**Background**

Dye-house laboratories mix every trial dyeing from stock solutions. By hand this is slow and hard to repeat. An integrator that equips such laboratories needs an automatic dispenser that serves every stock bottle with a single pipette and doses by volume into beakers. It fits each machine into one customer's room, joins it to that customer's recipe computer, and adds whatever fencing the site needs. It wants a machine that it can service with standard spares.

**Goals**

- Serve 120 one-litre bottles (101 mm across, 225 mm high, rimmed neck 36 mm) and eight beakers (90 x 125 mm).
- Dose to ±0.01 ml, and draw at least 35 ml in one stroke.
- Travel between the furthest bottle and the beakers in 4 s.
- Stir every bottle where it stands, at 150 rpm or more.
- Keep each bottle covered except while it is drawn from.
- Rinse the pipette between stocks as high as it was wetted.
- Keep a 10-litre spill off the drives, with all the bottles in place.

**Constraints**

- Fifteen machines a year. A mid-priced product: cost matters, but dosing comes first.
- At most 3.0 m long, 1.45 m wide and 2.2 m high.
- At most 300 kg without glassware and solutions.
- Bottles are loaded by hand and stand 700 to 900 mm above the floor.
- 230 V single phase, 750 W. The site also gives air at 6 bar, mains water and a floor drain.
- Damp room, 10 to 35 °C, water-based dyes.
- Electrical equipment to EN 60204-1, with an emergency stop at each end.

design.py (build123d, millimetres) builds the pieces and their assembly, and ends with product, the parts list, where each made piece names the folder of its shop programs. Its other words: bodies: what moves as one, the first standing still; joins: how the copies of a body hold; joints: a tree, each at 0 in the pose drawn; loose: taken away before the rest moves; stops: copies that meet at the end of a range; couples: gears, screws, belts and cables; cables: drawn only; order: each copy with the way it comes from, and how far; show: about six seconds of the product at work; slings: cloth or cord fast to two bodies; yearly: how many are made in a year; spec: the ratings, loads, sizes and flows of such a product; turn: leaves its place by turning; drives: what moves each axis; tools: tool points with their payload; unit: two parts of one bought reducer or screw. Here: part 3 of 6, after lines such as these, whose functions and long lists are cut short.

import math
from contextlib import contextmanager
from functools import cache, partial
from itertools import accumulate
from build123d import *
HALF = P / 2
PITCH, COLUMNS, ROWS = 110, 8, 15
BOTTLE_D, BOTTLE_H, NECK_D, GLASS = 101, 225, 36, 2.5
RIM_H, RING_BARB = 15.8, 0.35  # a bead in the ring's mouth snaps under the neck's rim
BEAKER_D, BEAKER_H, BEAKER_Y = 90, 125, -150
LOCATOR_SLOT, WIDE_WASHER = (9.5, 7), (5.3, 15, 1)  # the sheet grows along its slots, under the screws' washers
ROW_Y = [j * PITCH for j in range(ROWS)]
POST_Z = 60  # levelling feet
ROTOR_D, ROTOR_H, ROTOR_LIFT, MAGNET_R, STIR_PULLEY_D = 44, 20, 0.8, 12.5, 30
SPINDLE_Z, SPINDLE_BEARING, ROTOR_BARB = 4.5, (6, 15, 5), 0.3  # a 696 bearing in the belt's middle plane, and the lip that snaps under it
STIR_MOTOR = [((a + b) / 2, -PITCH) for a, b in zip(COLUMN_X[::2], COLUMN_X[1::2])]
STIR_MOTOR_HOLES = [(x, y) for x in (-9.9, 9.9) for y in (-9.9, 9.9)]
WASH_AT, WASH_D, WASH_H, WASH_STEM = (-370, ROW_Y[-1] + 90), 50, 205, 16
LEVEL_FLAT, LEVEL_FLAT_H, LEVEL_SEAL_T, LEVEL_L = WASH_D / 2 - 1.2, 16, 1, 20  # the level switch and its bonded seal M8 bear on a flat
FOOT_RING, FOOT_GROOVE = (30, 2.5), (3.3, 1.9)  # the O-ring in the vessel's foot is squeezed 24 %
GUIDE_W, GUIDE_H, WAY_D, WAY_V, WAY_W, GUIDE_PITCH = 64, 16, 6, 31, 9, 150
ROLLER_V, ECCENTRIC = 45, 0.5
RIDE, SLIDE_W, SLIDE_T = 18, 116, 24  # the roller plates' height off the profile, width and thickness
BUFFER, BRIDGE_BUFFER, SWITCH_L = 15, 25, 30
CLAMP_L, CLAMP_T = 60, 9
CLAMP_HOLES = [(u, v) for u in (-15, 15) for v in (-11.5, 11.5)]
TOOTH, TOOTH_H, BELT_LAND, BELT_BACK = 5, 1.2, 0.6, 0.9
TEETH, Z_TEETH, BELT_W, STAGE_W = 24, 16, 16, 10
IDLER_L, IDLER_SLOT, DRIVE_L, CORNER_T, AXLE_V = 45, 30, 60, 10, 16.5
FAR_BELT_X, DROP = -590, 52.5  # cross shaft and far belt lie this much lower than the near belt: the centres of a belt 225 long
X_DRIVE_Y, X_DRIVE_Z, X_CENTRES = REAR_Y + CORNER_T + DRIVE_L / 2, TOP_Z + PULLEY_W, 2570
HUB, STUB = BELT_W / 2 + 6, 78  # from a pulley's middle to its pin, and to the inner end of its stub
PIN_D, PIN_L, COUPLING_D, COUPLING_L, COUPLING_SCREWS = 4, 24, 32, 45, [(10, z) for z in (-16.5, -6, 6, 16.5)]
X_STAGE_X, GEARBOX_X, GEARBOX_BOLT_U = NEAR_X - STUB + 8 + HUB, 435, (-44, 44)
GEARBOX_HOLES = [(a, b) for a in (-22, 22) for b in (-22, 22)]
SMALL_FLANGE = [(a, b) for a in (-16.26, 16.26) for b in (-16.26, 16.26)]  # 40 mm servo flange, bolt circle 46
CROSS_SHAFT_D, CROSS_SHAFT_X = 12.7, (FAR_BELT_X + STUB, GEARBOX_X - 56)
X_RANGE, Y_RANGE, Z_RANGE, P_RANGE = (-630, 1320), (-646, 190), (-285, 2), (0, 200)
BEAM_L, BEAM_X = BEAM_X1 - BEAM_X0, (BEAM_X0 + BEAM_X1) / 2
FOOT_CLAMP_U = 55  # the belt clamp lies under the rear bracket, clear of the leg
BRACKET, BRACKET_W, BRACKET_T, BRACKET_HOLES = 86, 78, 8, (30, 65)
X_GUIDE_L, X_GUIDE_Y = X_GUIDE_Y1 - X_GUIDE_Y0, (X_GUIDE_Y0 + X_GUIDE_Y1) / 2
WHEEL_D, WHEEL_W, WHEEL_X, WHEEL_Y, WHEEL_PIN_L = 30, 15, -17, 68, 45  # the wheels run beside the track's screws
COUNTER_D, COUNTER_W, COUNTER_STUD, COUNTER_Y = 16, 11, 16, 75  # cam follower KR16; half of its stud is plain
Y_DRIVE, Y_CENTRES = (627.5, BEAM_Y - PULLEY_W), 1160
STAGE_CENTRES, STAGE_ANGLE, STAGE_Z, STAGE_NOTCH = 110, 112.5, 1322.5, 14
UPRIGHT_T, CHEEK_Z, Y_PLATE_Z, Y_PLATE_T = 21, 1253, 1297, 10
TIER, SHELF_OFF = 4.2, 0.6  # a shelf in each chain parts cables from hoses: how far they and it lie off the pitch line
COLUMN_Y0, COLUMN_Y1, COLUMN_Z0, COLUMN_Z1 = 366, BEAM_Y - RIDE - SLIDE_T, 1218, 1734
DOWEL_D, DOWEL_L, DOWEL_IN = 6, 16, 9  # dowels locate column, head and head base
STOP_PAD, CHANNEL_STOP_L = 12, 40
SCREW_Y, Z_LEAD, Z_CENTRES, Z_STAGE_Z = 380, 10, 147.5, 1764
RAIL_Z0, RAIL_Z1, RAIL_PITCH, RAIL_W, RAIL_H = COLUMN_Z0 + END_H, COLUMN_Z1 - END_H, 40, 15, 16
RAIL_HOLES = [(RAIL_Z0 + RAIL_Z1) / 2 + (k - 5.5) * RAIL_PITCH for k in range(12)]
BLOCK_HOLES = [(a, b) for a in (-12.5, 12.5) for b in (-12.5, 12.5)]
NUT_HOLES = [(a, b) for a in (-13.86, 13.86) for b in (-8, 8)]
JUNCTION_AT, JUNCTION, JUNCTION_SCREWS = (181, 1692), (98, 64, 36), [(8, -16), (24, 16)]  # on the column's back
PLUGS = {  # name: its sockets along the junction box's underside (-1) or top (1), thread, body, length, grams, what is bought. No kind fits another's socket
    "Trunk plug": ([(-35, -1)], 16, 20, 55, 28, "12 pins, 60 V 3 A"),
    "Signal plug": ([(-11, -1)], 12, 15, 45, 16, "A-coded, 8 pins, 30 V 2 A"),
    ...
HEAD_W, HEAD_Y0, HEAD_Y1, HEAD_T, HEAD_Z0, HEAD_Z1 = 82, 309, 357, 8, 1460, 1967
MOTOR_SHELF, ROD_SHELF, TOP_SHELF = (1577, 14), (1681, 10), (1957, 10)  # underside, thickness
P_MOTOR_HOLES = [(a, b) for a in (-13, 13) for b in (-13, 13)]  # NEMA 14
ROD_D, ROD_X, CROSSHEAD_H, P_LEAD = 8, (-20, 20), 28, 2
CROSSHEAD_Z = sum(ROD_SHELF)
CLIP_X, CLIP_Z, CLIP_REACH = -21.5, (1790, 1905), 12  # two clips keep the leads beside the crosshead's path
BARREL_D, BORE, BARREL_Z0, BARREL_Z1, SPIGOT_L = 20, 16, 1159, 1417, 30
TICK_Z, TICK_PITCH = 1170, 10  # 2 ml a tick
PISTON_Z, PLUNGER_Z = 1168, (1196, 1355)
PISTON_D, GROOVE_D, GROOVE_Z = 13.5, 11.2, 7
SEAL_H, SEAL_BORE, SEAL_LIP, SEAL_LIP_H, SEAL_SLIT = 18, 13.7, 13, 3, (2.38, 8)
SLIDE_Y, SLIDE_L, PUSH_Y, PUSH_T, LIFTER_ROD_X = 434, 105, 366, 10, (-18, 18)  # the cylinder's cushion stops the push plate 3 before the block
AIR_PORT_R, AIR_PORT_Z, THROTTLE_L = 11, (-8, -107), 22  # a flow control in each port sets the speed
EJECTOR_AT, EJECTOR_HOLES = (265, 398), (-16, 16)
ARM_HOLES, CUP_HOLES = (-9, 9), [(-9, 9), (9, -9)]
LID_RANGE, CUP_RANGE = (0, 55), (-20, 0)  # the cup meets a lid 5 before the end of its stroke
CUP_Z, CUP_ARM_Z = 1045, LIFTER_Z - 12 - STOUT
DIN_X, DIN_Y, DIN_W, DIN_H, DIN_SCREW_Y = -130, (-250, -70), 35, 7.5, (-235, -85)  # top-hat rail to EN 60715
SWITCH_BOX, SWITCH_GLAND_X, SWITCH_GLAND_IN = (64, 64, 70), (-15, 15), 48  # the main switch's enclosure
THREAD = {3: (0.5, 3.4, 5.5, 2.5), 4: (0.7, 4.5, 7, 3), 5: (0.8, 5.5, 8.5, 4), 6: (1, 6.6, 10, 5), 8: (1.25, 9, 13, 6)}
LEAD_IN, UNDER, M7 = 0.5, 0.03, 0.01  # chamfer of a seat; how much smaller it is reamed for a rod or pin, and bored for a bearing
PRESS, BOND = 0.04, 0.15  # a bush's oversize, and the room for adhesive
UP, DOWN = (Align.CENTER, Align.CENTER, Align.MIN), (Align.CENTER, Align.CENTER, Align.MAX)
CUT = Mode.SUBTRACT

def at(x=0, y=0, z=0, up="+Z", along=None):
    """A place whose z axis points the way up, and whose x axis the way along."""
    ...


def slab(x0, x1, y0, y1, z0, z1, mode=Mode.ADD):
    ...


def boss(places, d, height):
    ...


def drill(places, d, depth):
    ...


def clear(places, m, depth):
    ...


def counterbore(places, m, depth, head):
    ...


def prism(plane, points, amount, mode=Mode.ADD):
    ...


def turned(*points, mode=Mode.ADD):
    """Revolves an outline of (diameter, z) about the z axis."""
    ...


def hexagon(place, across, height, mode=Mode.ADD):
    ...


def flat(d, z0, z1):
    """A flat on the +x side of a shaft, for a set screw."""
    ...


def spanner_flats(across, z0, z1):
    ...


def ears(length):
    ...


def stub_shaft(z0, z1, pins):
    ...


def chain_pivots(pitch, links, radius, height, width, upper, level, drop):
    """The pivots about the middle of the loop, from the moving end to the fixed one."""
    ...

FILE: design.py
# ---------------------------------------------------------------- bought parts
def make_screw(kind, m, length):
    pitch, _, head, key = THREAD[m]
    tip = [(0, -length), (0.8 * m, -length), (m, 0.1 * m - length)]
    with BuildPart() as screw:
        if kind == "ISO4762":
            top = m
            turned(*tip, (m, 0), (head, 0), (head, 0.9 * m), (0.9 * head, top), (0, top))
        elif kind == "ISO7380":
            top, key, head = 0.55 * m, key * 0.78, min(1.9 * m, 10.5)
            turned(*tip, (m, 0), (head, 0), (head, 0.08 * m), (0.9 * head, 0.22 * m), (0.68 * head, 0.42 * m), (0.4 * head, top), (0, top))
        elif kind == "ISO10642":
            top, key = 0, key * 0.8
            turned(*tip, (m, -0.62 * m), (2.24 * m, 0), (0, 0))
        else:
            top, key = 0, m / 2
            turned(*tip, (m, 0), (0, 0))
        hexagon(at(z=top), key, -0.45 * m, CUT)
    return screw.part


def make_tapping_screw():
    with BuildPart() as screw:
        turned((0, -9.5), (2.9, -7), (2.9, 0), (5.6, 0), (5.6, 1.4), (3.6, 2.4), (0, 2.4))
    return screw.part


def make_nut(m, across, height):
    with BuildPart() as nut:
        hexagon(at(), across, height)
        turned((m, 0), (across, 0), (1.2 * across, 0.08 * across), (1.2 * across, height - 0.08 * across), (across, height), (m, height), mode=Mode.INTERSECT)
    return nut.part


def make_lock_nut(m, across, height, total):
    """A nut with a nylon ring above its thread."""
    with BuildPart() as nut:
        add(make_nut(m, across, height))
        turned((m, height), (across - 0.6, height), (across - 2, total), (m, total))
    return nut.part


def make_slot_nut(m):
    half = [(4.85, 1.8), (4.85, 0), (7.5, 0), (7.5, -5), (5, -7.5)]
    with BuildPart() as nut:
        prism(Plane.YZ.offset(-8), half + [(-a, b) for a, b in half[::-1]], 22)
        drill([at(z=2)], m, 10)
    return nut.part


def make_sleeve(bore, d, length):
    """A spacer, bush, dowel, shaft, magnet or glass tube, standing on z = 0."""
    with BuildPart() as sleeve:
        turned((bore, 0), (d, 0), (d, length), (bore, length))
    return sleeve.part


def make_ring(bore, d, width, outer):
    """One ring of a ball bearing."""
    split = bore + 0.32 * (d - bore)
    return make_sleeve(split + 0.6, d, width) if outer else make_sleeve(bore, split, width)


def make_dowel():
    with BuildPart() as dowel:
        turned((0, 0), (DOWEL_D - 1.2, 0), (DOWEL_D, 0.6), (DOWEL_D, DOWEL_L - 0.6), (DOWEL_D - 1.2, DOWEL_L), (0, DOWEL_L))
    return dowel.part


def make_spring_pin():
    with BuildPart() as pin:
        turned((PIN_D - 1.6, 0), (PIN_D - 0.8, 0), (PIN_D, -0.75), (PIN_D, 0.75 - PIN_L), (PIN_D - 0.8, -PIN_L), (PIN_D - 1.6, -PIN_L))
        slab(0, PIN_D, -0.24, 0.24, -PIN_L, 0, CUT)
    return pin.part


def make_thumb_screw():
    with BuildPart() as screw:
        turned((0, -4), (3, -4), (3, 0), (6, 0), (6, 5), (12, 5), (12, 7.5), (0, 7.5))
        with Locations((0, 0, 5)), PolarLocations(6, 24):
            Box(0.6, 0.6, 2.5, align=UP, mode=CUT)
    return screw.part


def make_barrel():
    with BuildPart() as barrel:
        add(make_sleeve(BORE, BARREL_D, BARREL_Z1 - BARREL_Z0))
        with Locations(*[(0, -BARREL_D / 2, TICK_Z - BARREL_Z0 + z) for z in range(0, P_RANGE[1] + 1, TICK_PITCH)]):
            Box(BARREL_D, 0.5, 0.6, mode=CUT)
    return barrel.part


def make_o_ring(middle, cord):
    with BuildPart() as ring:
        Torus(middle / 2, cord / 2)
    return ring.part


def make_seal_lip():
    """The rubber inside a bonded seal's ring, before it is tightened."""
    with BuildPart() as lip:
        turned((8.7, 0.3), (9.2, -0.15), (9.7, -0.15), (10.6, 0), (10.6, LEVEL_SEAL_T), (9.7, LEVEL_SEAL_T + 0.15), (9.2, LEVEL_SEAL_T + 0.15), (8.7, LEVEL_SEAL_T - 0.3))
    return lip.part


def make_levelling_foot():
    with BuildPart() as foot:
        turned((0, 0), (50, 0), (50, 5), (18, 16), (8, 18), (8, POST_Z + 30), (0, POST_Z + 30))
        hexagon(at(z=16), 13, 8)
    return foot.part


def make_bracket(size, width, t, rib, holes):
    """A die-cast gusset bracket: its flanges lie on x = 0 and z = 0. holes: (flange, from the corner, across)."""
    with BuildPart() as bracket:
        prism(Plane.XZ.offset(-width / 2), [(0, 0), (size, 0), (size, t), (t, size), (0, size)], width)
        slab(t, size, rib - width / 2, width / 2 - rib, t, size, CUT)
        for side in (-1, 1):
            prism(Plane.XZ.offset(side * width / 2), [(t + 2, t + 2), (size - 2 * t - 4, t + 2), (t + 2, size - 2 * t - 4)], -side * rib / 2, CUT)
        clear([at(a, v, t) if flange == "floor" else at(t, v, a, "+X") for flange, a, v in holes], 8, t)
    return bracket.part


def make_rear_bracket():
    """The belt clamp's screws come out through its floor."""
    with BuildPart() as bracket:
        add(make_bracket(BRACKET, BRACKET_W, BRACKET_T, 7, FOOT_BRACKET_HOLES))
        drill([at(FOOT_CLAMP_U - HALF + u, v, BRACKET_T) for u, v in CLAMP_HOLES], 8, BRACKET_T)
    return bracket.part


def make_roller(offset):
    """A spanner sets an eccentric stud by the hexagon between roller and plate."""
    with BuildPart() as roller:
        with Locations((offset, 0, WAY_W - RIDE)):
            Cylinder(12, 11)
            Torus(ROLLER_V - WAY_V, WAY_D / 2 + 0.02, mode=CUT)
        hexagon(at(up="-Z"), 13, RIDE - WAY_W)
        boss([at()], 10, 12)
        drill([at(z=12)], 6, 13)
    return roller.part


def make_counter_roller():
    with BuildPart() as roller:
        turned((0, -COUNTER_STUD), (5, -COUNTER_STUD), (6, 0.5 - COUNTER_STUD), (6, 0), (12, 0), (12, 0.6), (COUNTER_D, 0.6), (COUNTER_D, 0.6 + COUNTER_W), (0, 0.6 + COUNTER_W))
        hexagon(at(z=0.6 + COUNTER_W), 3, -3, CUT)
    return roller.part


def make_buffer(d, height, m, stud):
    with BuildPart() as buffer:
        turned((0, -stud), (m, -stud), (m, 0), (d, 0), (d, height - 3), (d - 4, height), (0, height))
    return buffer.part


def make_stop_pad():
    with BuildPart() as pad:
        slab(-STOP_PAD, 0, -14, 14, 0, 6)
    return pad.part


def make_proximity_switch(length):
    """An M8 x 1 barrel whose face is at z = 0."""
    with BuildPart() as switch:
        turned((0, 0), (7, 0), (7, -2), (8, -2), (8, 4 - length), (5, 4 - length), (5, -length), (0, -length))
    return switch.part


def make_level_switch():
    """Its shoulder is at z = 0, and its prism below."""
    with BuildPart() as switch:
        turned((0, -10), (6, -7), (8, -7), (8, 0), (15, 0), (15, 1.5), (10, 1.5), (10, LEVEL_L - 4), (5, LEVEL_L), (0, LEVEL_L))
        hexagon(at(z=1.5), 13, 5)
    return switch.part


def make_block_switch():
    with BuildPart() as switch:
        slab(-9, 9, -10, 40, 0, 8)
        fillet(switch.edges().filter_by(Axis.Z), 1.5)
        counterbore([at(0, 25, 8)], 4, 8, 4)
    return switch.part


def pitch_radius(teeth):
    return teeth * TOOTH / (2 * math.pi)


def make_pulley(teeth, width, bore, m=0, phase=0.5, pinned=False):
    """An AT5 pulley about its belt's middle plane; with a hole m, toward +x for a set screw or right through for a pin, it has a hub below."""
    r, face = pitch_radius(teeth) - BELT_LAND, width / 2 + 0.75
    with BuildPart() as pulley:
        with BuildSketch():
            Circle(r - 0.02)
            with PolarLocations(r, teeth, phase * 360 / teeth):
                Polygon((0.2, -1.9), (0.2, 1.9), (-TOOTH_H - 0.2, 1.25), (-TOOTH_H - 0.2, -1.25), align=None, mode=CUT)
        extrude(amount=face, both=True)
        boss([at(z=face), at(z=-face, up="-Z")], 2 * r + 4, 1.25)
        if m:
            boss([at(z=-face - 1.25, up="-Z")], teeth + 2, 8)
            drill([at(r, 0, -width / 2 - 6, "+X")], m, 2 * r if pinned else r)
        drill([at(z=20)], bore, 40)
    return pulley.part


def make_toothed_belt(teeth, width, centres):
    """Round two like pulleys, the first at the origin and the second along x."""
    r = pitch_radius(teeth)

    def point(s, h):
        lap, s = divmod(s, centres + math.pi * r)
        turn = max(s - centres, 0) / r
        x, y = min(s, centres) + (r + h) * math.sin(turn), (r + h) * math.cos(turn)
        return (centres - x, -y) if lap else (x, y)

    tooth = [(-1.6, 0), (-1.1, TOOTH_H), (1.1, TOOTH_H), (1.6, 0)]
    inside = [point((k + 0.5) * TOOTH + a, 0.07 - BELT_LAND - h) for k in range(round(2 * centres / TOOTH) + teeth) for a, h in tooth]
    back = (Pos(centres / 2, 0, -width / 2) * SlotCenterToCenter(centres, 2 * (r + BELT_BACK))).wire()
    with BuildPart() as belt:
        extrude(Face(back, [Wire.make_polygon([(x, y, -width / 2) for x, y in inside])]), amount=width, dir=(0, 0, 1))
    return belt.part


def make_belt_clamp():
    """A toothed plate that presses both ends of a belt against the plate above it."""
    land = -BELT_BACK - BELT_LAND
    with BuildPart() as clamp:
        slab(-CLAMP_L / 2, CLAMP_L / 2, -15, 15, -CLAMP_T, -0.02)
        slab(-CLAMP_L / 2, CLAMP_L / 2, -BELT_W / 2 - 0.4, BELT_W / 2 + 0.4, land, 0, CUT)
        with Locations((0, 0, land)), GridLocations(TOOTH, 1, 13, 1):
            Box(3.6, BELT_W + 0.8, TOOTH_H + 0.1, align=DOWN, mode=CUT)
        drill([at(u, v) for u, v in CLAMP_HOLES], 4, CLAMP_T)
    return clamp.part


def stirrer_wheels():
    """One belt weaves up a column of rotors, down the next, and round its motor: centre, radius, and the side on which it lies."""
    rotors = [((-PITCH / 2, y), ROTOR_D / 2 + 0.1, (-1) ** j) for j, y in enumerate(ROW_Y)]
    return rotors + [((PITCH / 2, y), r, side) for (_, y), r, side in rotors[::-1]] + [((0, STIR_MOTOR[0][1]), STIR_PULLEY_D / 2, 1)]


def make_stirrer_belt():
    def outline(out):
        wheels = [(Vector(c), side * r + (out if side > 0 else out - 1.2)) for c, r, side in stirrer_wheels()]
        runs = []
        for (a, p), (b, q) in zip(wheels, wheels[1:] + wheels[:1]):
            normal = (b - a).normalized().rotate(Axis.Z, math.degrees(math.acos((p - q) / (b - a).length)))
            runs.append((a + normal * p, b + normal * q))
        arcs = [Edge.make_tangent_arc(b, b - a, c) for (a, b), (c, _) in zip(runs, runs[1:] + runs[:1])]
        return Wire([edge for run, arc in zip(runs, arcs) for edge in (Edge.make_line(*run), arc)])

    with BuildPart() as belt:
        extrude(Face(outline(1.2), [outline(0)]), amount=8, dir=(0, 0, 1))
    return belt.part


def make_coupling():
    """Slit along its +x side; two screws for each shaft draw it shut."""
    with BuildPart() as coupling:
        turned((12, -COUPLING_L / 2), (COUPLING_D, -COUPLING_L / 2), (COUPLING_D, COUPLING_L / 2), (12, COUPLING_L / 2))
        slab(0, COUPLING_D, -0.5, 0.5, -COUPLING_L, COUPLING_L, CUT)
        counterbore([at(x, COUPLING_D / 2, z, "+Y") for x, z in COUPLING_SCREWS], 4, COUPLING_D / 2, COUPLING_D / 2 - 4)
        drill([at(x, 0, z, "+Y") for x, z in COUPLING_SCREWS], 4, COUPLING_D / 2)
    return coupling.part


def make_collar():
    with BuildPart() as collar:
        turned((ROD_D, 0), (16, 0), (16, 8), (ROD_D, 8))
        drill([at(8, 0, 4, "+X")], 4, 8)
    return collar.part


def make_gearbox():
    """A planetary gearbox that hangs below its square flange at z = 0."""
    with BuildPart() as gearbox:
        Box(42, 42, 8, align=DOWN)
        chamfer(gearbox.edges().filter_by(Axis.Z), 1.5)
        boss([at(up="-Z")], 41, 50)
        boss([at()], 30, 2.5)
        drill([at(a, b) for a, b in SMALL_FLANGE], 4, 8)
        drill([at(z=3)], 10.1, 23)
    return gearbox.part


def make_angle_gearbox():
    """A bevel stage about its through shaft on the z axis; its planetary stage and motor flange point to -y, its tapped face to -x."""
    with BuildPart() as gearbox:
        Box(DRIVE_L, DRIVE_L, DRIVE_L)
        slab(-30, 30, -75, -67, -30, 30)
        chamfer(gearbox.edges().filter_by(Axis.Y), 1.5)
        boss([at(0, -30, 0, "-Y")], 56, 37)
        boss([at(z=-32)], 36, 64)
        drill([at(z=32)], 12.1, 64)
        drill([at(-30, a, b, "-X") for a, b in GEARBOX_HOLES], 5, 12)
    return gearbox.part


def make_servo(size, length, holes=()):
    """A servo motor below z = 0, with relieved corners and its connector toward -x; with holes, it has its own flange."""
    with BuildPart() as servo:
        Box(size, size, length, align=DOWN)
        chamfer(servo.edges().filter_by(Axis.Z), size * 0.33)
        slab(-size / 2 - 8, 0, -9, 9, 4 - length, 24 - length)
        if holes:
            slab(-size / 2, size / 2, -size / 2, size / 2, -5, 0)
            boss([at()], 30, 2.5)
            clear([at(a, b) for a, b in holes], 4, 5)
            drill([at(z=3)], 8.1, 23)
    return servo.part


def make_motor_shaft(d, length, flat_at):
    with BuildPart() as shaft:
        turned((0, -19.9), (d, -19.9), (d, length - LEAD_IN), (d - 1, length), (0, length))
        flat(d, flat_at - 4, length)
    return shaft.part


def make_stirrer_motor():
    with BuildPart() as motor:
        turned((0, -88), (34, -88), (35, -87), (35, -31), (36, -31), (36, 0), (20, 0), (20, 2), (8.1, 2), (8.1, -20), (0, -20))
        drill([at(a, b) for a, b in STIR_MOTOR_HOLES], 3, 6)
    return motor.part


def make_spindle():
    """The stud and inner ring of a rotor's bearing."""
    top = SPINDLE_Z + SPINDLE_BEARING[2]
    with BuildPart() as spindle:
        turned((0, -6), (4.2, -6), (5, -5.6), (5, 0), (8.9, 0), (8.9, top + 1.5), (0, top + 1.5))
        hexagon(at(z=top + 1.5), 3, -2.5, CUT)
    return spindle.part

def rail_section(play):
    half = [(7.5 + play, -play), (7.5 + play, 4.5), (6.3 + play, 5.8), (6.3 + play, 6.8), (7.5 + play, 8), (7.5 + play, 10 + play)]
    return half + [(-a, b) for a, b in half[::-1]]


def make_rail():
    with BuildPart() as rail:
        prism(Plane.YZ, rail_section(0), RAIL_Z1 - RAIL_Z0)
        places = [at(z - RAIL_Z0, 0, 10) for z in RAIL_HOLES]
        drill(places, 3.5, 10)
        drill(places, 6, 4.5)
    return rail.part


def make_rail_block():
    with BuildPart() as block:
        slab(-21.7, 21.7, -16, 16, 4, RAIL_H)
        slab(-29.4, 29.4, -15.5, 15.5, 4, RAIL_H - 0.6)
        prism(Plane.YZ.offset(-30), rail_section(0.05), 60, CUT)
        drill([at(a, b, RAIL_H) for a, b in BLOCK_HOLES], 3, 4)
    return block.part


def make_z_screw():
    """Its origin is the shoulder under the fixed bearings."""
    low, top = RAIL_Z0 - COLUMN_Z1 + 14, Z_STAGE_Z + 6 - COLUMN_Z1 + 14
    with BuildPart() as screw:
        turned((0, low - 8), (7, low - 8), (8, low - 7.5), (8, low), (12, low), (12, 0), (8, 0), (8, top - 21.5), (6, top - 21.5), (6, top - LEAD_IN), (5, top), (0, top))
        flat(6, top - 21, top)
    return screw.part


def make_z_nut():
    with BuildPart() as nut:
        turned((12.1, -30), (23, -30), (24, -29), (24, 0), (40, 0), (40, 10), (12.1, 10))
        Box(40, 30, 80, mode=Mode.INTERSECT)
        clear([at(a, b, 10) for a, b in NUT_HOLES], 4, 10)
    return nut.part


def make_p_motor(kind):
    """A hollow-shaft stepper on its flange at z = 0: end bells with encoder, stator, or the rotor that holds the ball nut."""
    with BuildPart() as motor:
        if kind == "rotor":
            turned((8.1, -30), (13, -30), (13, 0), (20, 0), (20, 60), (13, 60), (13, 88), (8.1, 88))
        else:
            for z0, z1 in ((19, 57),) if kind == "stator" else ((0, 19), (57, 82)):
                slab(-17.5, 17.5, -17.5, 17.5, z0, z1)
            chamfer(motor.edges().filter_by(Axis.Z), 4 if kind == "stator" else 2)
            if kind == "bells":
                turned((0, -31), (18, -31), (18, -2), (22, -2), (22, 0), (0, 0))
                boss([at(z=82)], 32, 7)
                drill([at(a, b, 0, "-Z") for a, b in P_MOTOR_HOLES], 3, 5)
            turned((0, -32), (13.1, -32), (13.1, -0.05), (20.4, -0.05), (20.4, 60.05), (13.1, 60.05), (13.1, 90), (0, 90), mode=CUT)
    return motor.part


def make_p_screw():
    top = CROSSHEAD_Z - PLUNGER_Z[1]
    with BuildPart() as screw:
        turned((0, -10), (4, -10), (5, -9.5), (5, 0), (8, 0), (8, top), (6, top), (6, top + 26.5), (5, top + 27), (0, top + 27))
        spanner_flats(7, 0, 8)
    return screw.part


AIR_PORTS = [at(AIR_PORT_R, 0, z, "+X") for z in AIR_PORT_Z]


def make_air_cylinder():
    """ISO 6432, bore 16: its nose points up from z = 0."""
    floor = -26 - LID_RANGE[1]
    with BuildPart() as cylinder:
        turned((6.1, 16), (16, 16), (16, 0), (20, 0), (20, -16), (17.3, -16), (17.3, -98), (20, -98), (20, -116), (0, -116), (0, floor), (16, floor), (16, -16), (6.1, -16))
        boss([port * Pos(0, 0, -3) for port in AIR_PORTS], 10, 3)
        drill(AIR_PORTS, 5, 5)
        turned((17, -80), (18.5, -80), (18.5, -72), (17, -72))  # band of the reed switch, where the piston stands when the slide is back
        slab(-3, 3, 8.5, 14, -87, -65)  # reed switch
    return cylinder.part


def make_flow_control():
    """Its thread lies below z = 0; a needle with a lock nut stands out at its side."""
    with BuildPart() as control:
        turned((0, -4), (5, -4), (5, 0), (9, 0), (9, THROTTLE_L - 3), (7, THROTTLE_L - 3), (7, THROTTLE_L), (0, THROTTLE_L))
        hexagon(at(), 9, 4)
        boss([at(0, 0, 10, "+Y")], 4, 13)
        hexagon(at(0, 6, 10, "+Y"), 7, 2.5)
    return control.part


def make_air_rod():
    reach = SLIDE_Y + SLIDE_L - PUSH_Y - PUSH_T
    with BuildPart() as rod:
        turned((0, -26), (15.9, -26), (15.9, -16), (6, -16), (6, reach), (0, reach))
        drill([at(z=reach)], 4, 10)
    return rod.part


LIFT_PORT = at(-4, 13, -7, "+Y")


def make_vacuum_lifter():
    """Air at its rear port pushes the cup down, and a spring lifts it; the port at its side leads the vacuum through the rod."""
    with BuildPart() as lifter:
        slab(-13, 13, -13, 13, CUP_RANGE[0] - 12, 0)
        chamfer(lifter.edges().filter_by(Axis.Z), 1.5)
        turned((0, -2), (12.1, -2), (12.1, CUP_RANGE[0] - 9), (5.1, CUP_RANGE[0] - 9), (5.1, CUP_RANGE[0] - 12), (0, CUP_RANGE[0] - 12), mode=CUT)
        boss([at(13, 0, -13, "+X"), LIFT_PORT], 8, 6)
        slab(2, 8, 13, 17, -20, -2)  # reed switch, closed while the cup is up
        drill([at(a, b) for a, b in CUP_HOLES], 3, 6)
    return lifter.part


def make_suction_cup(rod):
    """The lifter's piston rod, or the rubber cup on its end, from the cup's rim at z = 0."""
    top = CUP_ARM_Z - 2 - CUP_Z
    with BuildPart() as cup:
        if rod:
            turned((2, 6), (5, 6), (5, top - 7), (12, top - 7), (12, top), (2, top))
        else:
            turned((15, 0), (17, 0), (17, 2), (15, 5), (17, 8), (16, 12), (5, 12), (5, 6), (4, 6), (4, 4))
    return cup.part


EJECTOR_PORT, EJECTOR_EXHAUST = at(-14, -12, -14, "-Y"), at(-21, -4, -20, "-X")
EJECTOR_GAUGE, EJECTOR_SUPPLY = at(-8, 14, -14, "+Y"), at(6, 14, -14, "+Y")


def make_ejector():
    with BuildPart() as ejector:
        slab(-21, 21, -12, 14, -28, 0)
        chamfer(ejector.edges().filter_by(Axis.Z), 1.5)
        clear([at(x, 10) for x in EJECTOR_HOLES], 3, 28)
        drill([EJECTOR_PORT, EJECTOR_EXHAUST, EJECTOR_GAUGE], 5, 5)
    return ejector.part


def make_fitting(m, hose):
    """A straight push-in fitting, its thread below z = 0."""
    with BuildPart() as fitting:
        turned((0, -0.75 * m), (m, -0.75 * m), (m, 0), (hose + 3.5, 0), (hose + 3.5, 16), (hose + 2, 16), (hose + 2, 19), (hose, 19), (hose, 6), (0, 6))
        hexagon(at(), hose + 4, 5)
        drill([at(z=6)], hose - 3, 6 + m)
    return fitting.part


SWIVEL = Pos(0, 0, 5) * Rot(0, 0, -23) * Rot(0, 70, 0)


def make_ejector_port():
    with BuildPart() as port:
        turned((0, -4), (5, -4), (5, 0), (11, 0), (11, 8), (8, 10), (0, 10))
        boss([SWIVEL], 8, 42)
    return port.part


def make_plug(m, d, length, screwed=6):
    """A round plug or sensor that is screwed into its socket, below z = 0."""
    with BuildPart() as plug:
        turned((0, -screwed), (m, -screwed), (m, 0), (d, 0), (d, 0.3 * length), (d - 1.5, 0.3 * length), (d - 1.5, 0.85 * length), (0.6 * d, length), (0, length))
    return plug.part


def junction_sockets(plug):
    return [at(u, JUNCTION[2] / 2, side * JUNCTION[1] / 2, "+Z" if side > 0 else "-Z") for u, side in PLUGS[plug][0]]


def make_junction_box():
    """Its origin is the middle of its back. Its screws pass outside the lid's seal."""
    width, height, depth = JUNCTION
    with BuildPart() as box:
        slab(-width / 2, width / 2, 0, depth, -height / 2, height / 2)
        fillet(box.edges().filter_by(Axis.Y), 3)
        counterbore([at(u, depth, v, "+Y") for u, v in JUNCTION_SCREWS], 4, depth, depth - 6)
        for plug, (_, m, *_) in PLUGS.items():
            drill(junction_sockets(plug), m, 7)
    return box.part


def make_silencer():
    with BuildPart() as silencer:
        turned((0, -4), (5, -4), (5, 0), (10, 0), (10, 20), (8, 22), (0, 22))
    return silencer.part


def make_gland():
    with BuildPart() as gland:
        turned((8.2, -8), (16, -8), (16, 0), (15.2, 0), (15.2, 5.5), (21.2, 5.5), (21.2, 20), (15.2, 25), (8.2, 25))
        hexagon(at(), 19, 3.5)
        drill([at(z=4)], 8.2, 5)
    return gland.part


def make_water_inlet():
    """A bulkhead union: G1/2 (ISO 228) outside the panel for the dye house's hose, a push-in socket behind it."""
    with BuildPart() as inlet:
        turned((8, -24), (16, -24), (16, -14), (20, -14), (20, 0), (20.955, 0), (20.955, 19), (12, 19), (12, 5), (0, 5), (0, -10), (8, -10))
        hexagon(at(), 27, 5)
        drill([at(z=5)], 5, 15)
    return inlet.part


def make_earth_lug():
    with BuildPart() as lug:
        boss([at()], 8, 0.8)
        slab(0, 10, -2, 2, 0, 0.8)
        slab(8, 16, -2, 2, 0, 4)
        drill([at(z=1)], 4.3, 1)
    return lug.part


def make_hole_plug():  # its ribs are left out
    with BuildPart() as plug:
        turned((0, 1), (15, 1), (16, 0), (14 + PRESS, 0), (14 + PRESS, -7), (13, -8), (11, -8), (11, -0.5), (0, -0.5))
    return plug.part


def make_weld_stud():
    with BuildPart() as stud:
        turned((0, 0), (5.5, 0), (5.5, 1), (3.5, 1), (3.5, 2), (4, 2), (4, 9.6), (3.2, 10), (0, 10))
    return stud.part


def make_lead_clip():
    """A P-clip about its screw."""
    with BuildPart() as clip:
        slab(-4.5, CLIP_REACH, -5, 5, 0, 1)
        boss([at(CLIP_REACH, -5, 5.1, "+Y")], 10, 10)
        drill([at(CLIP_REACH, 5, 5.1, "+Y")], 7.6, 10)
        clear([at(z=1)], 4, 1)
    return clip.part


def unit_case(length, width, low, height):
    """An enclosed unit with its vents, and its terminals at the +x end of its top."""
    with BuildPart() as case:
        slab(-length / 2, length / 2, -width / 2, width / 2, low, height)
        if width > 10:
            slab(length / 2 - 14, length / 2, -width / 2, width / 2, height - 12, height, CUT)
            slab(length / 2 - 14, length / 2 - 3, 3 - width / 2, width / 2 - 3, height - 12, height - 3)
            with Locations((-10, 0, height)), GridLocations(8, 1, int(length // 14), 1):
                Box(3, width - 10, 1.5, align=DOWN, mode=CUT)
    return case.part


def make_module(length, width, height):
    """A unit on a base with two ears."""
    with BuildPart() as module:
        add(unit_case(length, width, 0, height))
        slab(-length / 2 - 13, length / 2 + 13, -10, 10, 0, 2)
        clear([at(u, 0, 2) for u in ears(length)], 4, 2)
    return module.part


def make_railed(length, width, height):
    """A unit whose foot clips under both flanges of the rail."""
    with BuildPart() as unit:
        add(unit_case(length, width, 3, height))
        slab(-DIN_W / 2 - 0.1, DIN_W / 2 + 0.1, -width, width, DIN_H - 1.05, DIN_H, CUT)
        slab(0.5 - DIN_W / 2, DIN_W / 2 - 0.5, -width, width, 0, DIN_H, CUT)
    return unit.part


def make_din_rail():
    half = [(13.5, 0), (13.5, DIN_H - 1), (DIN_W / 2, DIN_H - 1), (DIN_W / 2, DIN_H), (12.5, DIN_H), (12.5, 1)]
    with BuildPart() as rail:
        prism(Plane.XZ.offset(-DIN_Y[1]), half + [(-a, b) for a, b in half[::-1]], DIN_Y[1] - DIN_Y[0])
        clear([at(0, y, 1) for y in DIN_SCREW_Y], 4, 1)
    return rail.part


def make_valve(length, width, height):
    with BuildPart() as valve:
        slab(-length / 2 - 13, length / 2 + 13, -9, 9, 0, 2)
        slab(-length / 2, length / 2, -width / 2, width / 2, 0, height)
        boss([at(z=height)], width - 2, 34)
        boss([at(s * length / 2, 0, height - 10, "+X" if s > 0 else "-X") for s in (-1, 1)], 14, 2)
        clear([at(u, 0, 2) for u in ears(length)], 4, 2)
    return valve.part


def make_button(d, height):
    """The head of a 22 mm panel control."""
    with BuildPart() as button:
        turned((0, -14), (22, -14), (22, 0), (30, 0), (30, 8), (22, 10), (22, height - 10), (d, height - 10), (d, height - 3), (d - 8, height), (0, height))
    return button.part


def make_contact_block():
    with BuildPart() as block:
        slab(-15, 15, -20, 20, -46, 0)
        drill([at()], 22, 14)
    return block.part


def make_switch_box():
    """Closed all round, with two glands in its underside."""
    width, height, depth = SWITCH_BOX
    with BuildPart() as box:
        slab(-width / 2, width / 2, -height / 2, height / 2, -depth, 0)
        fillet(box.edges().filter_by(Axis.Z), 4)
        boss([at(x, -height / 2, -SWITCH_GLAND_IN, "-Y") for x in SWITCH_GLAND_X], 19, 22)
        drill([at()], 22, 14)
    return box.part


def make_entry_seal(length, width, t):
    """A rubber frame that lines a slot in sheet of this thickness."""
    with BuildPart() as seal:
        for grow, z0, z1 in ((5, 0, 1.5), (0, -t, 0), (3, -t - 1.5, -t)):
            with BuildSketch(Plane.XY.offset(z0)):
                SlotOverall(length + grow, width + grow) if length > width else Circle((width + grow) / 2)
                SlotOverall(length - 4, width - 4, mode=CUT) if length > width else Circle(width / 2 - 2, mode=CUT)
            extrude(amount=z1 - z0)
    return seal.part


def chain_links(chain):
    pivots = chain_pivots(*chain)
    return [(Location(((a[0] + b[0]) / 2, (a[1] + b[1]) / 2), math.degrees(math.atan2(b[1] - a[1], b[0] - a[0]))), math.dist(a, b)) for a, b in zip(pivots, pivots[1:])]


def make_chain(chain, opened, cables):
    """A cable chain in the x-y plane about the middle of its loop. The outer bar of link opened is unclipped; the cables lie outside (1) or inside (-1) its shelves."""
    pitch, _, _, height, width, *_ = chain
    links, bar = chain_links(chain), height / 2 - 0.75
    with BuildPart() as body:
        for every, z0, z1 in ((1, width / 2 - 2, width / 2 - 0.5), (2, width / 2 - 0.5, width / 2)):  # inner and outer side plates
            with BuildSketch(Plane.XY.offset(z0)) as side:
                add([place * SlotCenterToCenter(length, height - 0.1 * every, mode=Mode.PRIVATE).face() for place, length in links[::every]])
                with Locations(*chain_pivots(*chain)):
                    Circle(height / 5, mode=CUT)
            extrude(side.sketch, amount=z1 - z0, dir=(0, 0, 1))
            extrude(Pos(0, 0, -z0 - z1) * side.sketch, amount=z1 - z0, dir=(0, 0, 1))
        with Locations(*[place * Pos(0, s * bar) for k, (place, _) in enumerate(links[1:-1], 1) for s in (-1, 1) if (k, s) != (opened, 1)]):
            Box(0.72 * pitch, 1.5, width - 2)
        with Locations(*[place * Pos(0, cables * -SHELF_OFF) for place, _ in links[2:-1:2]]):
            Box(0.4 * pitch, 1, width - 2)
    return body.part


def make_chain_bracket(chain, holes, m):
    """Lies inside an end link, on its pins; its bar, at +y, is screwed down."""
    pitch, _, _, height, width, *_ = chain
    with BuildPart() as bracket:
        slab(-0.36 * pitch, 0.36 * pitch, 0, height / 2, 2.05 - width / 2, width / 2 - 2.05)
        with BuildSketch():
            SlotCenterToCenter(pitch, height - 6)
        extrude(amount=width / 2 - 2.05, both=True)
        slab(-pitch, pitch, -height, height / 2 - 1.5, 3 - width / 2, width / 2 - 3, CUT)
        drill([at(x, 0, width) for x in (-pitch / 2, pitch / 2)], height / 2.5, 2 * width)
        clear([at(0, height / 2, v, "+Y") for v in holes], m, 1.5)
    return bracket.part


def make_chain_pins(chain):
    pivots, (height, width) = chain_pivots(*chain), chain[3:5]
    with BuildPart() as pins:
        boss([at(x, y, s * (width / 2 - 1.5), "+Z" if s > 0 else "-Z") for x, y in pivots for s in (-1, 1)], height / 2.5, 1.6)
        boss([at(x, y, s * (width / 2 - 3), "+Z" if s > 0 else "-Z") for x, y in pivots[:2] + pivots[-2:] for s in (-1, 1)], height / 2.5, 1.6)
    return pins.part


# ---------------------------------------------------------------- glassware
def bottle_outline(wall):
    r, neck = BOTTLE_D / 2 - wall, NECK_D / 2 - wall
    with BuildSketch(Plane.XZ) as outline:
        with BuildLine():
            Polyline((0, 1.6 * wall), (r - 6, 1.6 * wall), (r, 1.6 * wall + 6), (r, 128))
            TangentArc((r, 128), (neck + 2, 190), tangent=(0, 1))
            Polyline((neck + 2, 190), (neck, 196), (neck, BOTTLE_H), (0, BOTTLE_H), (0, 1.6 * wall))
        make_face()
    return outline.sketch


def make_bottle():
    with BuildPart() as bottle:
        revolve(bottle_outline(0), Axis.Z)
        turned((0, 198), (NECK_D + 5, 198), (NECK_D + 5, 202), (0, 202))
        turned((NECK_D - 1.4, 202), (NECK_D + 1, 202), (NECK_D + 1, BOTTLE_H - RIM_H), (NECK_D - 1.4, BOTTLE_H - RIM_H), mode=CUT)
        revolve(bottle_outline(GLASS), Axis.Z, mode=CUT)
    return bottle.part


def make_solution(level):
    d = BOTTLE_D - 2 * GLASS - 0.4
    with BuildPart() as solution:
        turned((0, 9), (28, 9), (28, 0), (d - 12, 0), (d, 6), (d, level), (0, level))
    return solution.part


def make_stir_bar():
    with BuildPart() as bar:
        prism(Plane.YZ.offset(-12.5), [(4.33 * math.cos(math.radians(22.5 + 45 * k)), 4 + 4.33 * math.sin(math.radians(22.5 + 45 * k))) for k in range(8)], 25)
    return bar.part


def make_beaker():
    spout = at(BEAKER_D / 2 - 14, 0, BEAKER_H - 26) * Rot(0, 32, 0)
    with BuildPart() as beaker:
        turned((0, 0), (BEAKER_D - 8, 0), (BEAKER_D, 4), (BEAKER_D, BEAKER_H - 8), (BEAKER_D + 7, BEAKER_H), (0, BEAKER_H))
        boss([spout], 22, 45)
        slab(0, BEAKER_D, -20, 20, BEAKER_H, 2 * BEAKER_H, CUT)
        turned((0, 2), (BEAKER_D - 10, 2), (BEAKER_D - 4, 5), (BEAKER_D - 4, BEAKER_H - 7), (BEAKER_D + 3, BEAKER_H), (0, BEAKER_H), mode=CUT)
        drill([spout * Pos(0, 0, 50)], 18, 50)
    return beaker.part


# ---------------------------------------------------------------- parts list
PIECES, SHAPES = {}, {}
MILLED, EXTRUDED, STAINLESS, WETTED, SHAFT = "aluminium 6061-T6", "aluminium 6063-T6", "stainless steel 304", "stainless steel 316", "stainless steel 303"
SATIN, BRUSHED, BLACK = "#d4d4d8 paint", "stainless steel", "black plastic"


def made(material, finish, *names):
    """Pieces of the shop: "Far foot" is built by make_far_foot and made in pieces/far_foot."""
    for name in names:
        folder = name.lower().replace(" ", "_")
        PIECES[name], SHAPES[name] = {"folder": folder, "material": material, "finish": finish}, globals()["make_" + folder]


def bought(name, what, shape, material="steel", finish="bright steel", **words):
    PIECES[name], SHAPES[name] = {"bought": what, "material": material, "finish": finish, **words}, shape


def thread(male, d, start, end, pitch=None):
    return {"male": male, "d": d, "pitch": pitch or THREAD[d][0], "from": list(start), "to": list(end)}


def tapped(m, points, z0, z1):
    return [thread(False, m, (x, y, z0), (x, y, z1)) for x, y in points]


def bearing(size, bore, d, width, what=None):
    for ring in ("inner", "outer"):
        bought(f"Bearing {size} {ring}", what or f"BEARING {size}", partial(make_ring, bore, d, width, ring == "outer"), "bearing steel")


def pulley(name, teeth, width, bore, m, phase=0.5):
    z = -width / 2 - 6
    bought(name, f"timing pulley AT5, {teeth} teeth, {width} mm belt, bore {bore}", partial(make_pulley, teeth, width, bore, m, phase), MILLED, "aluminium",
           threads=[thread(False, m, (bore / 2, 0, z), (teeth / 2 + 1, 0, z))])


def belt(name, teeth, width, centres, kind):
    bought(name, f"timing belt AT5, {width} wide, {kind}, {2 * centres + teeth * TOOTH:g} long, steel cords", partial(make_toothed_belt, teeth, width, centres),
           "TPU", "#2a2c30 plastic", flexible=True)


made(EXTRUDED, "anodised aluminium", "Post", "Centre post", "Bearer", "Stringer", "Far member", "Near member", "Cross member", "Leg", "Beam", "X guide", "Y guide", "Column")
made(MILLED, "anodised aluminium", "Idler block", "Drive block", "Corner plate", "Gearbox plate", "Stop block", "Near foot", "Far foot", "Keeper", "Clamp block", "Gusset", "Near gusset",
     "Y drive block", "Pillar", "Y motor plate", "Tube holder", "Carriage plate", "Column top", "Column foot", "Saddle", "Z motor plate", "Z adapter", "Head plate", "Head base", "Motor shelf",
     "Rod shelf", "Top shelf", "Crosshead", "Head rib", "Lid post", "Lid hanger", "Slide block", "Push plate")
made(MILLED, "aluminium", "Deck bar", "Stirrer plate", "Stirrer pulley", "Idler cover", "Tie plate", "Mounting plate", "Valve plate")
made(STAINLESS, BRUSHED, "Track", "Deck", "Front deck", "Beaker tray", "Beaker rack", "Side panel", "Fascia", "Front panel", "Rear panel", "Roller skirt", "Y cover", "Gutter", "Chain hanger", "Duct",
     "Hood", "Chain tray", "Chain arm", "Hose tube", "Z cover", "Side plate", "Cup arm", "Stage guard", "Pulley guard", "Front belt cover", "Rear belt cover")
made("aluminium 5052-H32", "aluminium", "Shaft guard", "Belt trough")
made(MILLED, "black anodised aluminium", "Channel stop")
made("galvanised steel DX51D", "zinc steel", "Control box", "Box lid")
made(SHAFT, BRUSHED, "Idler axle", "Belt stub", "Cross shaft", "Y shaft", "Z stub")
made(WETTED, BRUSHED, "Wash vessel", "Deck outlet", "Pipette cap", "Pipette tip", "Piston", "Plunger rod")
made("brass C360", "brass", "Rod bush")
made("PTFE", "white plastic", "Piston seal")
made("acetal (POM)", BLACK, "Tray stop")
made("PA6", "white plastic", "Rotor")
made("PP", "#dedad2 plastic", "Locator")
made("PP", "#e9dfcd plastic", "Neck ring")
made("PP", "white plastic", "Lid")
made("acrylic", "clear", "Guard")
made("FR4", "green plastic", "Switch board")
PIECES["Piston seal"]["flexible"] = True
PIECES["Wash vessel"]["threads"] = [thread(True, 16, (0, 0, -3), (0, 0, 1 - WASH_STEM), 2)]
PIECES["Piston"]["threads"] = [thread(True, 5, (0, 0, PLUNGER_Z[0] - PISTON_Z + 2), (0, 0, PLUNGER_Z[0] - PISTON_Z + 10))]
PIECES["Plunger rod"]["threads"] = tapped(5, [(0, 0)], 0, 12) + tapped(5, [(0, 0)], PLUNGER_Z[1] - PLUNGER_Z[0], PLUNGER_Z[1] - PLUNGER_Z[0] - 12)

for m in (4, 5, 6, 8):
    bought(f"Slot nut M{m}", f"T-slot nut for profile, slot 10, M{m}, steel, with teeth that cut the anodised skin", partial(make_slot_nut, m), finish="zinc steel", threads=tapped(m, [(0, 0)], 1.8, -7.5))
for name, what, sizes in (("Nut M4", "ISO4032 M4", (4, 7, 3.2)), ("Nut M5", "ISO4032 M5", (5, 8, 4.7)), ("Nut M6", "ISO4032 M6", (6, 10, 5.2)), ("Nut M8", "ISO4032 M8", (8, 13, 6.8)),
                          ("Switch nut", "ISO4035 M8x1", (8, 13, 4)), ("Vessel nut", "ISO4035 M16", (16, 24, 8)), ("Gland nut", "ISO4035 M16x1.5", (16, 24, 8)),
                          ("Inlet nut", "ISO4035 M20x1.5", (20, 30, 10))):
    bought(name, what, partial(make_nut, *sizes), finish=BRUSHED)
bought("Z lock nut", "ISO10511 M8x1", partial(make_lock_nut, 8, 13, 6.8, 9.2), finish="zinc steel")
bought("P lock nut", "ISO7040 M6", partial(make_lock_nut, 6, 10, 5.2, 7), finish="zinc steel")
bought("Lock washer", "lock washer for cap screws M8, 8.1 x 12.7 x 2", partial(make_sleeve, 8.1, 12.7, 2), finish="blackened steel")
for m, sizes in ((4, (4.1, 14, 1)), (8, (8.4, 13, 1.2))):  # their teeth are left out
    bought(f"Earth washer M{m}", "toothed contact washer M{}, {} x {} x {}, cuts the anodised skin".format(m, *sizes), partial(make_sleeve, *sizes), "spring steel", "zinc steel")
bought("Hole plug", "ribbed blanking plug for a 14 mm hole", make_hole_plug, "LDPE", "grey plastic")
bought("Weld stud", "weld stud M4 x 10, ISO 13918 PT, stainless A2", make_weld_stud, STAINLESS, BRUSHED, threads=[thread(True, 4, (0, 0, 2), (0, 0, 10))])
bought("Washer M5", "ISO7089 M5", partial(make_sleeve, 5.3, 10, 1), finish="blackened steel")
bought("Washer M6", "ISO7089 M6", partial(make_sleeve, 6.4, 12, 1.6), finish="blackened steel")
bought("Wide washer M5", "large washer ISO 7093-1 M5, stainless A2", partial(make_sleeve, *WIDE_WASHER), STAINLESS, BRUSHED)
bought("Dowel", f"ISO2338 {DOWEL_D}x{DOWEL_L}", make_dowel)
bought("Spring pin", "slotted spring pin ISO 8752 4 x 24, heavy duty, 11.24 kN", make_spring_pin, "spring steel", "blackened steel")
bought("Thumb screw", "knurled thumb screw DIN 464 M3 x 4", make_thumb_screw, WETTED, BRUSHED, threads=[thread(True, 3, (0, 0, 0), (0, 0, -4))])
bought("Tapping screw", "TAPPING 2.9x9.5", make_tapping_screw, finish="zinc steel")
bought("Levelling foot", "levelling foot M8, base 50, 5 kN", make_levelling_foot, finish="zinc steel", grams=110, threads=[thread(True, 8, (0, 0, 26), (0, 0, POST_Z + 30))])
bought("Corner bracket", "die-cast profile bracket 42 x 42 x 42", partial(make_bracket, 42, 42, 5, 4, [("floor", 26, 0), ("wall", 26, 0)]), "aluminium A380", "aluminium")
FOOT_BRACKET_HOLES = [("floor", BRACKET_HOLES[1], v) for v in (-HALF, HALF)] + [("wall", a, v) for a in BRACKET_HOLES for v in (-HALF, HALF)]
bought("Foot bracket", "die-cast profile bracket 86 x 86, 78 wide", partial(make_bracket, BRACKET, BRACKET_W, BRACKET_T, 7, FOOT_BRACKET_HOLES), "aluminium A380", "#55565e paint")
bought("Rear foot bracket", "die-cast profile bracket 86 x 86, 78 wide, with four 8 mm holes drilled to order", make_rear_bracket, "aluminium A380", "#55565e paint")
for name, length in (("X way", X_GUIDE_L), ("Y way", BEAM_L)):
    bought(name, f"hardened and ground shaft 6 h6, {length:g} long", partial(make_sleeve, 0, WAY_D, length), "hardened shaft steel")
for name, stud, offset in (("Track roller", "concentric", 0), ("Eccentric roller", "eccentric", ECCENTRIC)):
    bought(name, f"grooved track roller 24 x 11 for 6 mm shafts, sealed ball bearing, {stud} stud with hexagon 13", partial(make_roller, offset), "bearing steel", "blackened steel", threads=tapped(6, [(0, 0)], 12, -1))
bought("Far wheel", "yoke track roller 10 x 30 x 15, sealed needle bearing", partial(make_sleeve, 10, WHEEL_D, WHEEL_W), "bearing steel")
bought("Wheel pin", f"ISO2338 10x{WHEEL_PIN_L}", partial(make_sleeve, 0, 10, WHEEL_PIN_L))
bought("Counter roller", "cam follower KR16, 16 x 11, sealed needle bearing, stud M6 x 16", make_counter_roller, "bearing steel", threads=[thread(True, 6, (0, 0, -COUNTER_STUD / 2), (0, 0, -COUNTER_STUD))])
for name, d, height, m, stud, grams in (("Buffer", 15, BUFFER, 4, 10, 6), ("Bridge buffer", 20, BRIDGE_BUFFER, 6, 18, 17)):
    bought(name, f"rubber stop buffer {d} x {height} with M{m} stud", partial(make_buffer, d, height, m, stud), "rubber NR", "black rubber", grams=grams, threads=[thread(True, m, (0, 0, 0), (0, 0, -stud))])
bought("Stop pad", "rubber buffer pad 28 x 6 x 12, 70 Shore A", make_stop_pad, "rubber NR", "black rubber")
bought("Proximity switch", "optical proximity switch M8 x 1, fixed range 30 with background suppression, 24 V PNP", partial(make_proximity_switch, SWITCH_L), "brass", "nickel", grams=12,
       threads=[thread(True, 8, (0, 0, -2), (0, 0, 4 - SWITCH_L), 1)])
bought("Level switch", "optical level switch M8 x 1 with hexagon and shoulder, 24 V", make_level_switch, STAINLESS, BRUSHED, grams=15, threads=[thread(True, 8, (0, 0, 0), (0, 0, -7), 1)])
BONDED_SEAL = "bonded seal M8, 8.7 x 14 x 1, stainless and nitrile"
bought("Seal ring", BONDED_SEAL, partial(make_sleeve, 10.6, 14, LEVEL_SEAL_T), WETTED, BRUSHED)
bought("Seal lip", BONDED_SEAL, make_seal_lip, "rubber NBR", "black rubber")
for name, kind in (("Z switch", "magnetic"), ("P switch", "inductive")):
    bought(name, f"{kind} block switch 18 x 50 x 8, 24 V PNP", make_block_switch, "PBT-GF30", "#c4c4c8 plastic", grams=20)

bearing("6001", 12, 28, 8)
bearing("6000", 10, 26, 8)
bearing("608", 8, 22, 7)
bearing("708", 8, 22, 7, "angular contact ball bearing 708, 8 x 22 x 7")
bought("Drive pulley", "timing pulley AT5, 24 teeth, 16 mm belt, bore 12, hub drilled for a 4 mm pin", partial(make_pulley, TEETH, BELT_W, 12, PIN_D, pinned=True), MILLED, "aluminium")
pulley("Stage pulley", TEETH, STAGE_W, 10, 4, 0)
pulley("Z pulley", Z_TEETH, STAGE_W, 6, 4)
IDLER = "toothed idler AT5, 24 teeth, 16 mm belt, on two sealed ball bearings, bore 10"
bought("Idler wheel", IDLER, partial(make_pulley, TEETH, BELT_W, 19.1), MILLED, "aluminium")
bought("Idler hub", IDLER, partial(make_sleeve, 10, 19, 23.8), "bearing steel")
belt("X belt", TEETH, BELT_W, X_CENTRES, "open")  # the ends of an open belt meet in its clamp; it is drawn closed
belt("Y belt", TEETH, BELT_W, Y_CENTRES, "open")
belt("X stage belt", TEETH, BELT_W, DROP, "endless")
belt("Y stage belt", TEETH, STAGE_W, STAGE_CENTRES, "endless")
belt("Z belt", Z_TEETH, STAGE_W, Z_CENTRES, "endless")
bought("Belt clamp", "toothed clamp plate AT5, 16 mm belt, 60 x 30", make_belt_clamp, MILLED, "aluminium", threads=tapped(4, CLAMP_HOLES, 0, -CLAMP_T))
bought("Coupling", "rigid clamp coupling 32 x 45, bore 12, 30 N m", make_coupling, threads=[thread(False, 4, (x, -0.5, z), (x, -12, z)) for x, z in COUPLING_SCREWS])

X_SERVO = "servo motor 48 V 200 W 0.64 N m with encoder and right-angle planetary gearbox 10:1, flange 60, through shaft 12"
bought("X gearbox", X_SERVO, make_angle_gearbox, finish="aluminium", grams=1500, threads=[thread(False, 5, (-30, a, b), (-18, a, b)) for a, b in GEARBOX_HOLES])
bought("X motor", X_SERVO, partial(make_servo, 60, 110), finish="black paint", grams=1000)
bought("X motor shaft", X_SERVO, partial(stub_shaft, CROSS_SHAFT_X[1] - GEARBOX_X, X_STAGE_X + 9 - GEARBOX_X, [X_STAGE_X - HUB - GEARBOX_X]))
Y_SERVO = "servo motor 48 V 100 W 0.32 N m with encoder and planetary gearbox 5:1, flange 40"
bought("Y gearbox", Y_SERVO, make_gearbox, finish="aluminium", grams=380, threads=tapped(4, SMALL_FLANGE, 0, -8))
bought("Y motor", Y_SERVO, partial(make_servo, 40, 85), finish=SATIN, grams=480)
bought("Y motor shaft", Y_SERVO, partial(make_motor_shaft, 10, 32, STAGE_Z - 11 - Y_PLATE_Z), grams=32)
Z_SERVO = "servo motor 48 V 100 W 0.32 N m with spring brake 24 V and encoder, flange 40"
bought("Z motor", Z_SERVO, partial(make_servo, 40, 92, SMALL_FLANGE), finish="black paint", grams=720)
bought("Z encoder", Z_SERVO, partial(make_sleeve, 0, 38, 7), finish="aluminium", grams=30)
bought("Z motor shaft", Z_SERVO, partial(make_motor_shaft, 8, 25, 16))
Z_SCREW = "ball screw and nut 12 x 10, thread 480 long, 3.8 kN"
bought("Z screw", Z_SCREW, make_z_screw, "bearing steel", threads=[thread(True, 8, (0, 0, 17), (0, 0, 28.5), 1)])
bought("Z nut", Z_SCREW, make_z_nut, "bearing steel", "grey steel")
Z_RAIL = "profile rail miniature 15, 472 long, with two long carriages, 6.37 kN"
bought("Z rail", Z_RAIL, make_rail, "bearing steel", "ground steel")
bought("Z block", Z_RAIL, make_rail_block, "bearing steel", "ground steel", grams=92, threads=tapped(3, BLOCK_HOLES, RAIL_H, RAIL_H - 4))
bought("Screw spacer", "ground spacer sleeve 8 x 12 x 5", partial(make_sleeve, 8.05, 12, 5))
P_DRIVE = "hollow-shaft stepper motor NEMA 14, 2 A 0.18 N m, 4000-count encoder, with through ball screw 8 x 2"
bought("P motor", P_DRIVE, partial(make_p_motor, "bells"), MILLED, "#e4e4e8 paint", grams=130, threads=tapped(3, P_MOTOR_HOLES, 0, 5))
bought("P stator", P_DRIVE, partial(make_p_motor, "stator"), finish="black paint", grams=210)
bought("P rotor", P_DRIVE, partial(make_p_motor, "rotor"), grams=110)
P_SCREW_TOP = CROSSHEAD_Z - PLUNGER_Z[1]
bought("P screw", P_DRIVE, make_p_screw, "bearing steel", threads=[thread(True, 5, (0, 0, 0), (0, 0, -10)), thread(True, 6, (0, 0, P_SCREW_TOP + 18), (0, 0, P_SCREW_TOP + 27))])
HEAD_ROD_L = HEAD_Z1 - 3 - ROD_SHELF[0]
bought("Head rod", f"hardened and ground shaft 8 h6, {HEAD_ROD_L} long", partial(make_sleeve, 0, ROD_D, HEAD_ROD_L), "hardened shaft steel")
bought("Lifter rod", "hardened and ground shaft 8 h6, 180 long", partial(make_sleeve, 0, ROD_D, 180), "hardened shaft steel")
bought("Bush", "sintered bronze bush 8 x 12 x 12", partial(make_sleeve, ROD_D + 0.04, 12 + PRESS, 12), "sintered bronze", "bronze")
bought("Stop collar", "shaft collar 8 x 16 x 8", make_collar, threads=[thread(False, 4, (4, 0, 4), (8, 0, 4))])
bought("Barrel", "graduated precision-bore borosilicate tube 20 x 16, 258 long", make_barrel, "glass", "#27477d plastic")
bought("O ring", "ORING 11x1.5", partial(make_o_ring, (GROOVE_D + SEAL_BORE) / 2, 1.5), "rubber FKM", "black rubber")
bought("Vessel O ring", "ORING {}x{}".format(*FOOT_RING), partial(make_o_ring, sum(FOOT_RING), FOOT_RING[1]), "rubber EPDM", "black rubber")

AIR = "round air cylinder, bore 16, stroke 55 and long rod to order, 104 N at 6 bar, with elastic end cushions for 0.15 J and reed switch"
bought("Air cylinder", AIR, make_air_cylinder, STAINLESS, "aluminium", grams=91,
       threads=[thread(True, 16, (0, 0, 0), (0, 0, 16), 1.5), *[thread(False, 5, port.position, (port * Pos(0, 0, -5)).position) for port in AIR_PORTS]])
bought("Flow control", "one-way flow control M5 for 4 mm hose, throttles the exhaust air, needle with lock nut", make_flow_control, "brass", "nickel", grams=9, threads=[thread(True, 5, (0, 0, 0), (0, 0, -4))])
bought("Air rod", AIR, make_air_rod, STAINLESS, BRUSHED, grams=45, threads=tapped(4, [(0, 0)], SLIDE_Y + SLIDE_L - PUSH_Y - PUSH_T, SLIDE_Y + SLIDE_L - PUSH_Y - PUSH_T - 10))
LIFTER = "single-acting air cylinder, bore 12, stroke 20, return spring 8 N, with hollow rod, reed switch and bellows suction cup 17"
bought("Vacuum lifter", LIFTER, make_vacuum_lifter, MILLED, "aluminium", threads=tapped(3, CUP_HOLES, 0, -6))
bought("Cup rod", LIFTER, partial(make_suction_cup, True), STAINLESS, BRUSHED)
bought("Suction cup", LIFTER, partial(make_suction_cup, False), "rubber NBR", "black rubber")
bought("Ejector", "vacuum ejector 6 bar, M5 ports", make_ejector, MILLED, "#35332f paint",
       threads=[thread(False, 5, port.position, (port * Pos(0, 0, -5)).position) for port in (EJECTOR_PORT, EJECTOR_EXHAUST, EJECTOR_GAUGE)])
bought("Vacuum switch", "miniature vacuum switch M5, 24 V PNP", partial(make_plug, 5, 11, 28, 4), "brass", "nickel", grams=10, threads=[thread(True, 5, (0, 0, 0), (0, 0, -4))])
bought("Ejector port", "swivel push-in elbow M5, long, for 6 mm hose", make_ejector_port, "brass", "nickel", threads=[thread(True, 5, (0, 0, 0), (0, 0, -4))])

bought("Silencer", "air silencer M5", make_silencer, "HDPE", "#c9791c plastic", threads=[thread(True, 5, (0, 0, 0), (0, 0, -4))])
bought("Gland", "GLAND M16", make_gland, "PA6", "grey plastic")
bought("Water inlet", "bulkhead union G1/2 to 8 mm push-in, M20 x 1.5", make_water_inlet, STAINLESS, BRUSHED,
       threads=[thread(True, 20, (0, 0, 0), (0, 0, -14), 1.5)])
bought("Earth lug", "crimp ring terminal M4, 1.5 mm2", make_earth_lug, "copper", "tin")
for name, m, hose in (("Water fitting", 6, 6), ("Drain fitting", 10, 8), ("Overflow fitting", 12, 12)):
    bought(name, f"push-in fitting M{m} x 1 for {hose} mm hose, thread sealed", partial(make_fitting, m, hose), STAINLESS, BRUSHED, threads=[thread(True, m, (0, 0, 0), (0, 0, -0.75 * m), 1)])
bought("Junction box", "passive distributor box 98 x 64 x 36, IP65, one M16, two M12 and five M8 sockets", make_junction_box, "PBT-GF30", "grey plastic", grams=190,
       threads=[thread(False, m, place.position, (place * Pos(0, 0, -7)).position, 1) for plug, (_, m, *_) in PLUGS.items() for place in junction_sockets(plug)])
for name, (_, m, d, length, grams, what) in PLUGS.items():
    bought(name, f"keyed circular cable plug M{m}, {what}, straight", partial(make_plug, m, d, length), "PA6", BLACK, grams=grams, threads=[thread(True, m, (0, 0, 0), (0, 0, -6), 1)])
bought("Lead clip", "cable P-clip 8, for M4", make_lead_clip, "PA6", "white plastic")
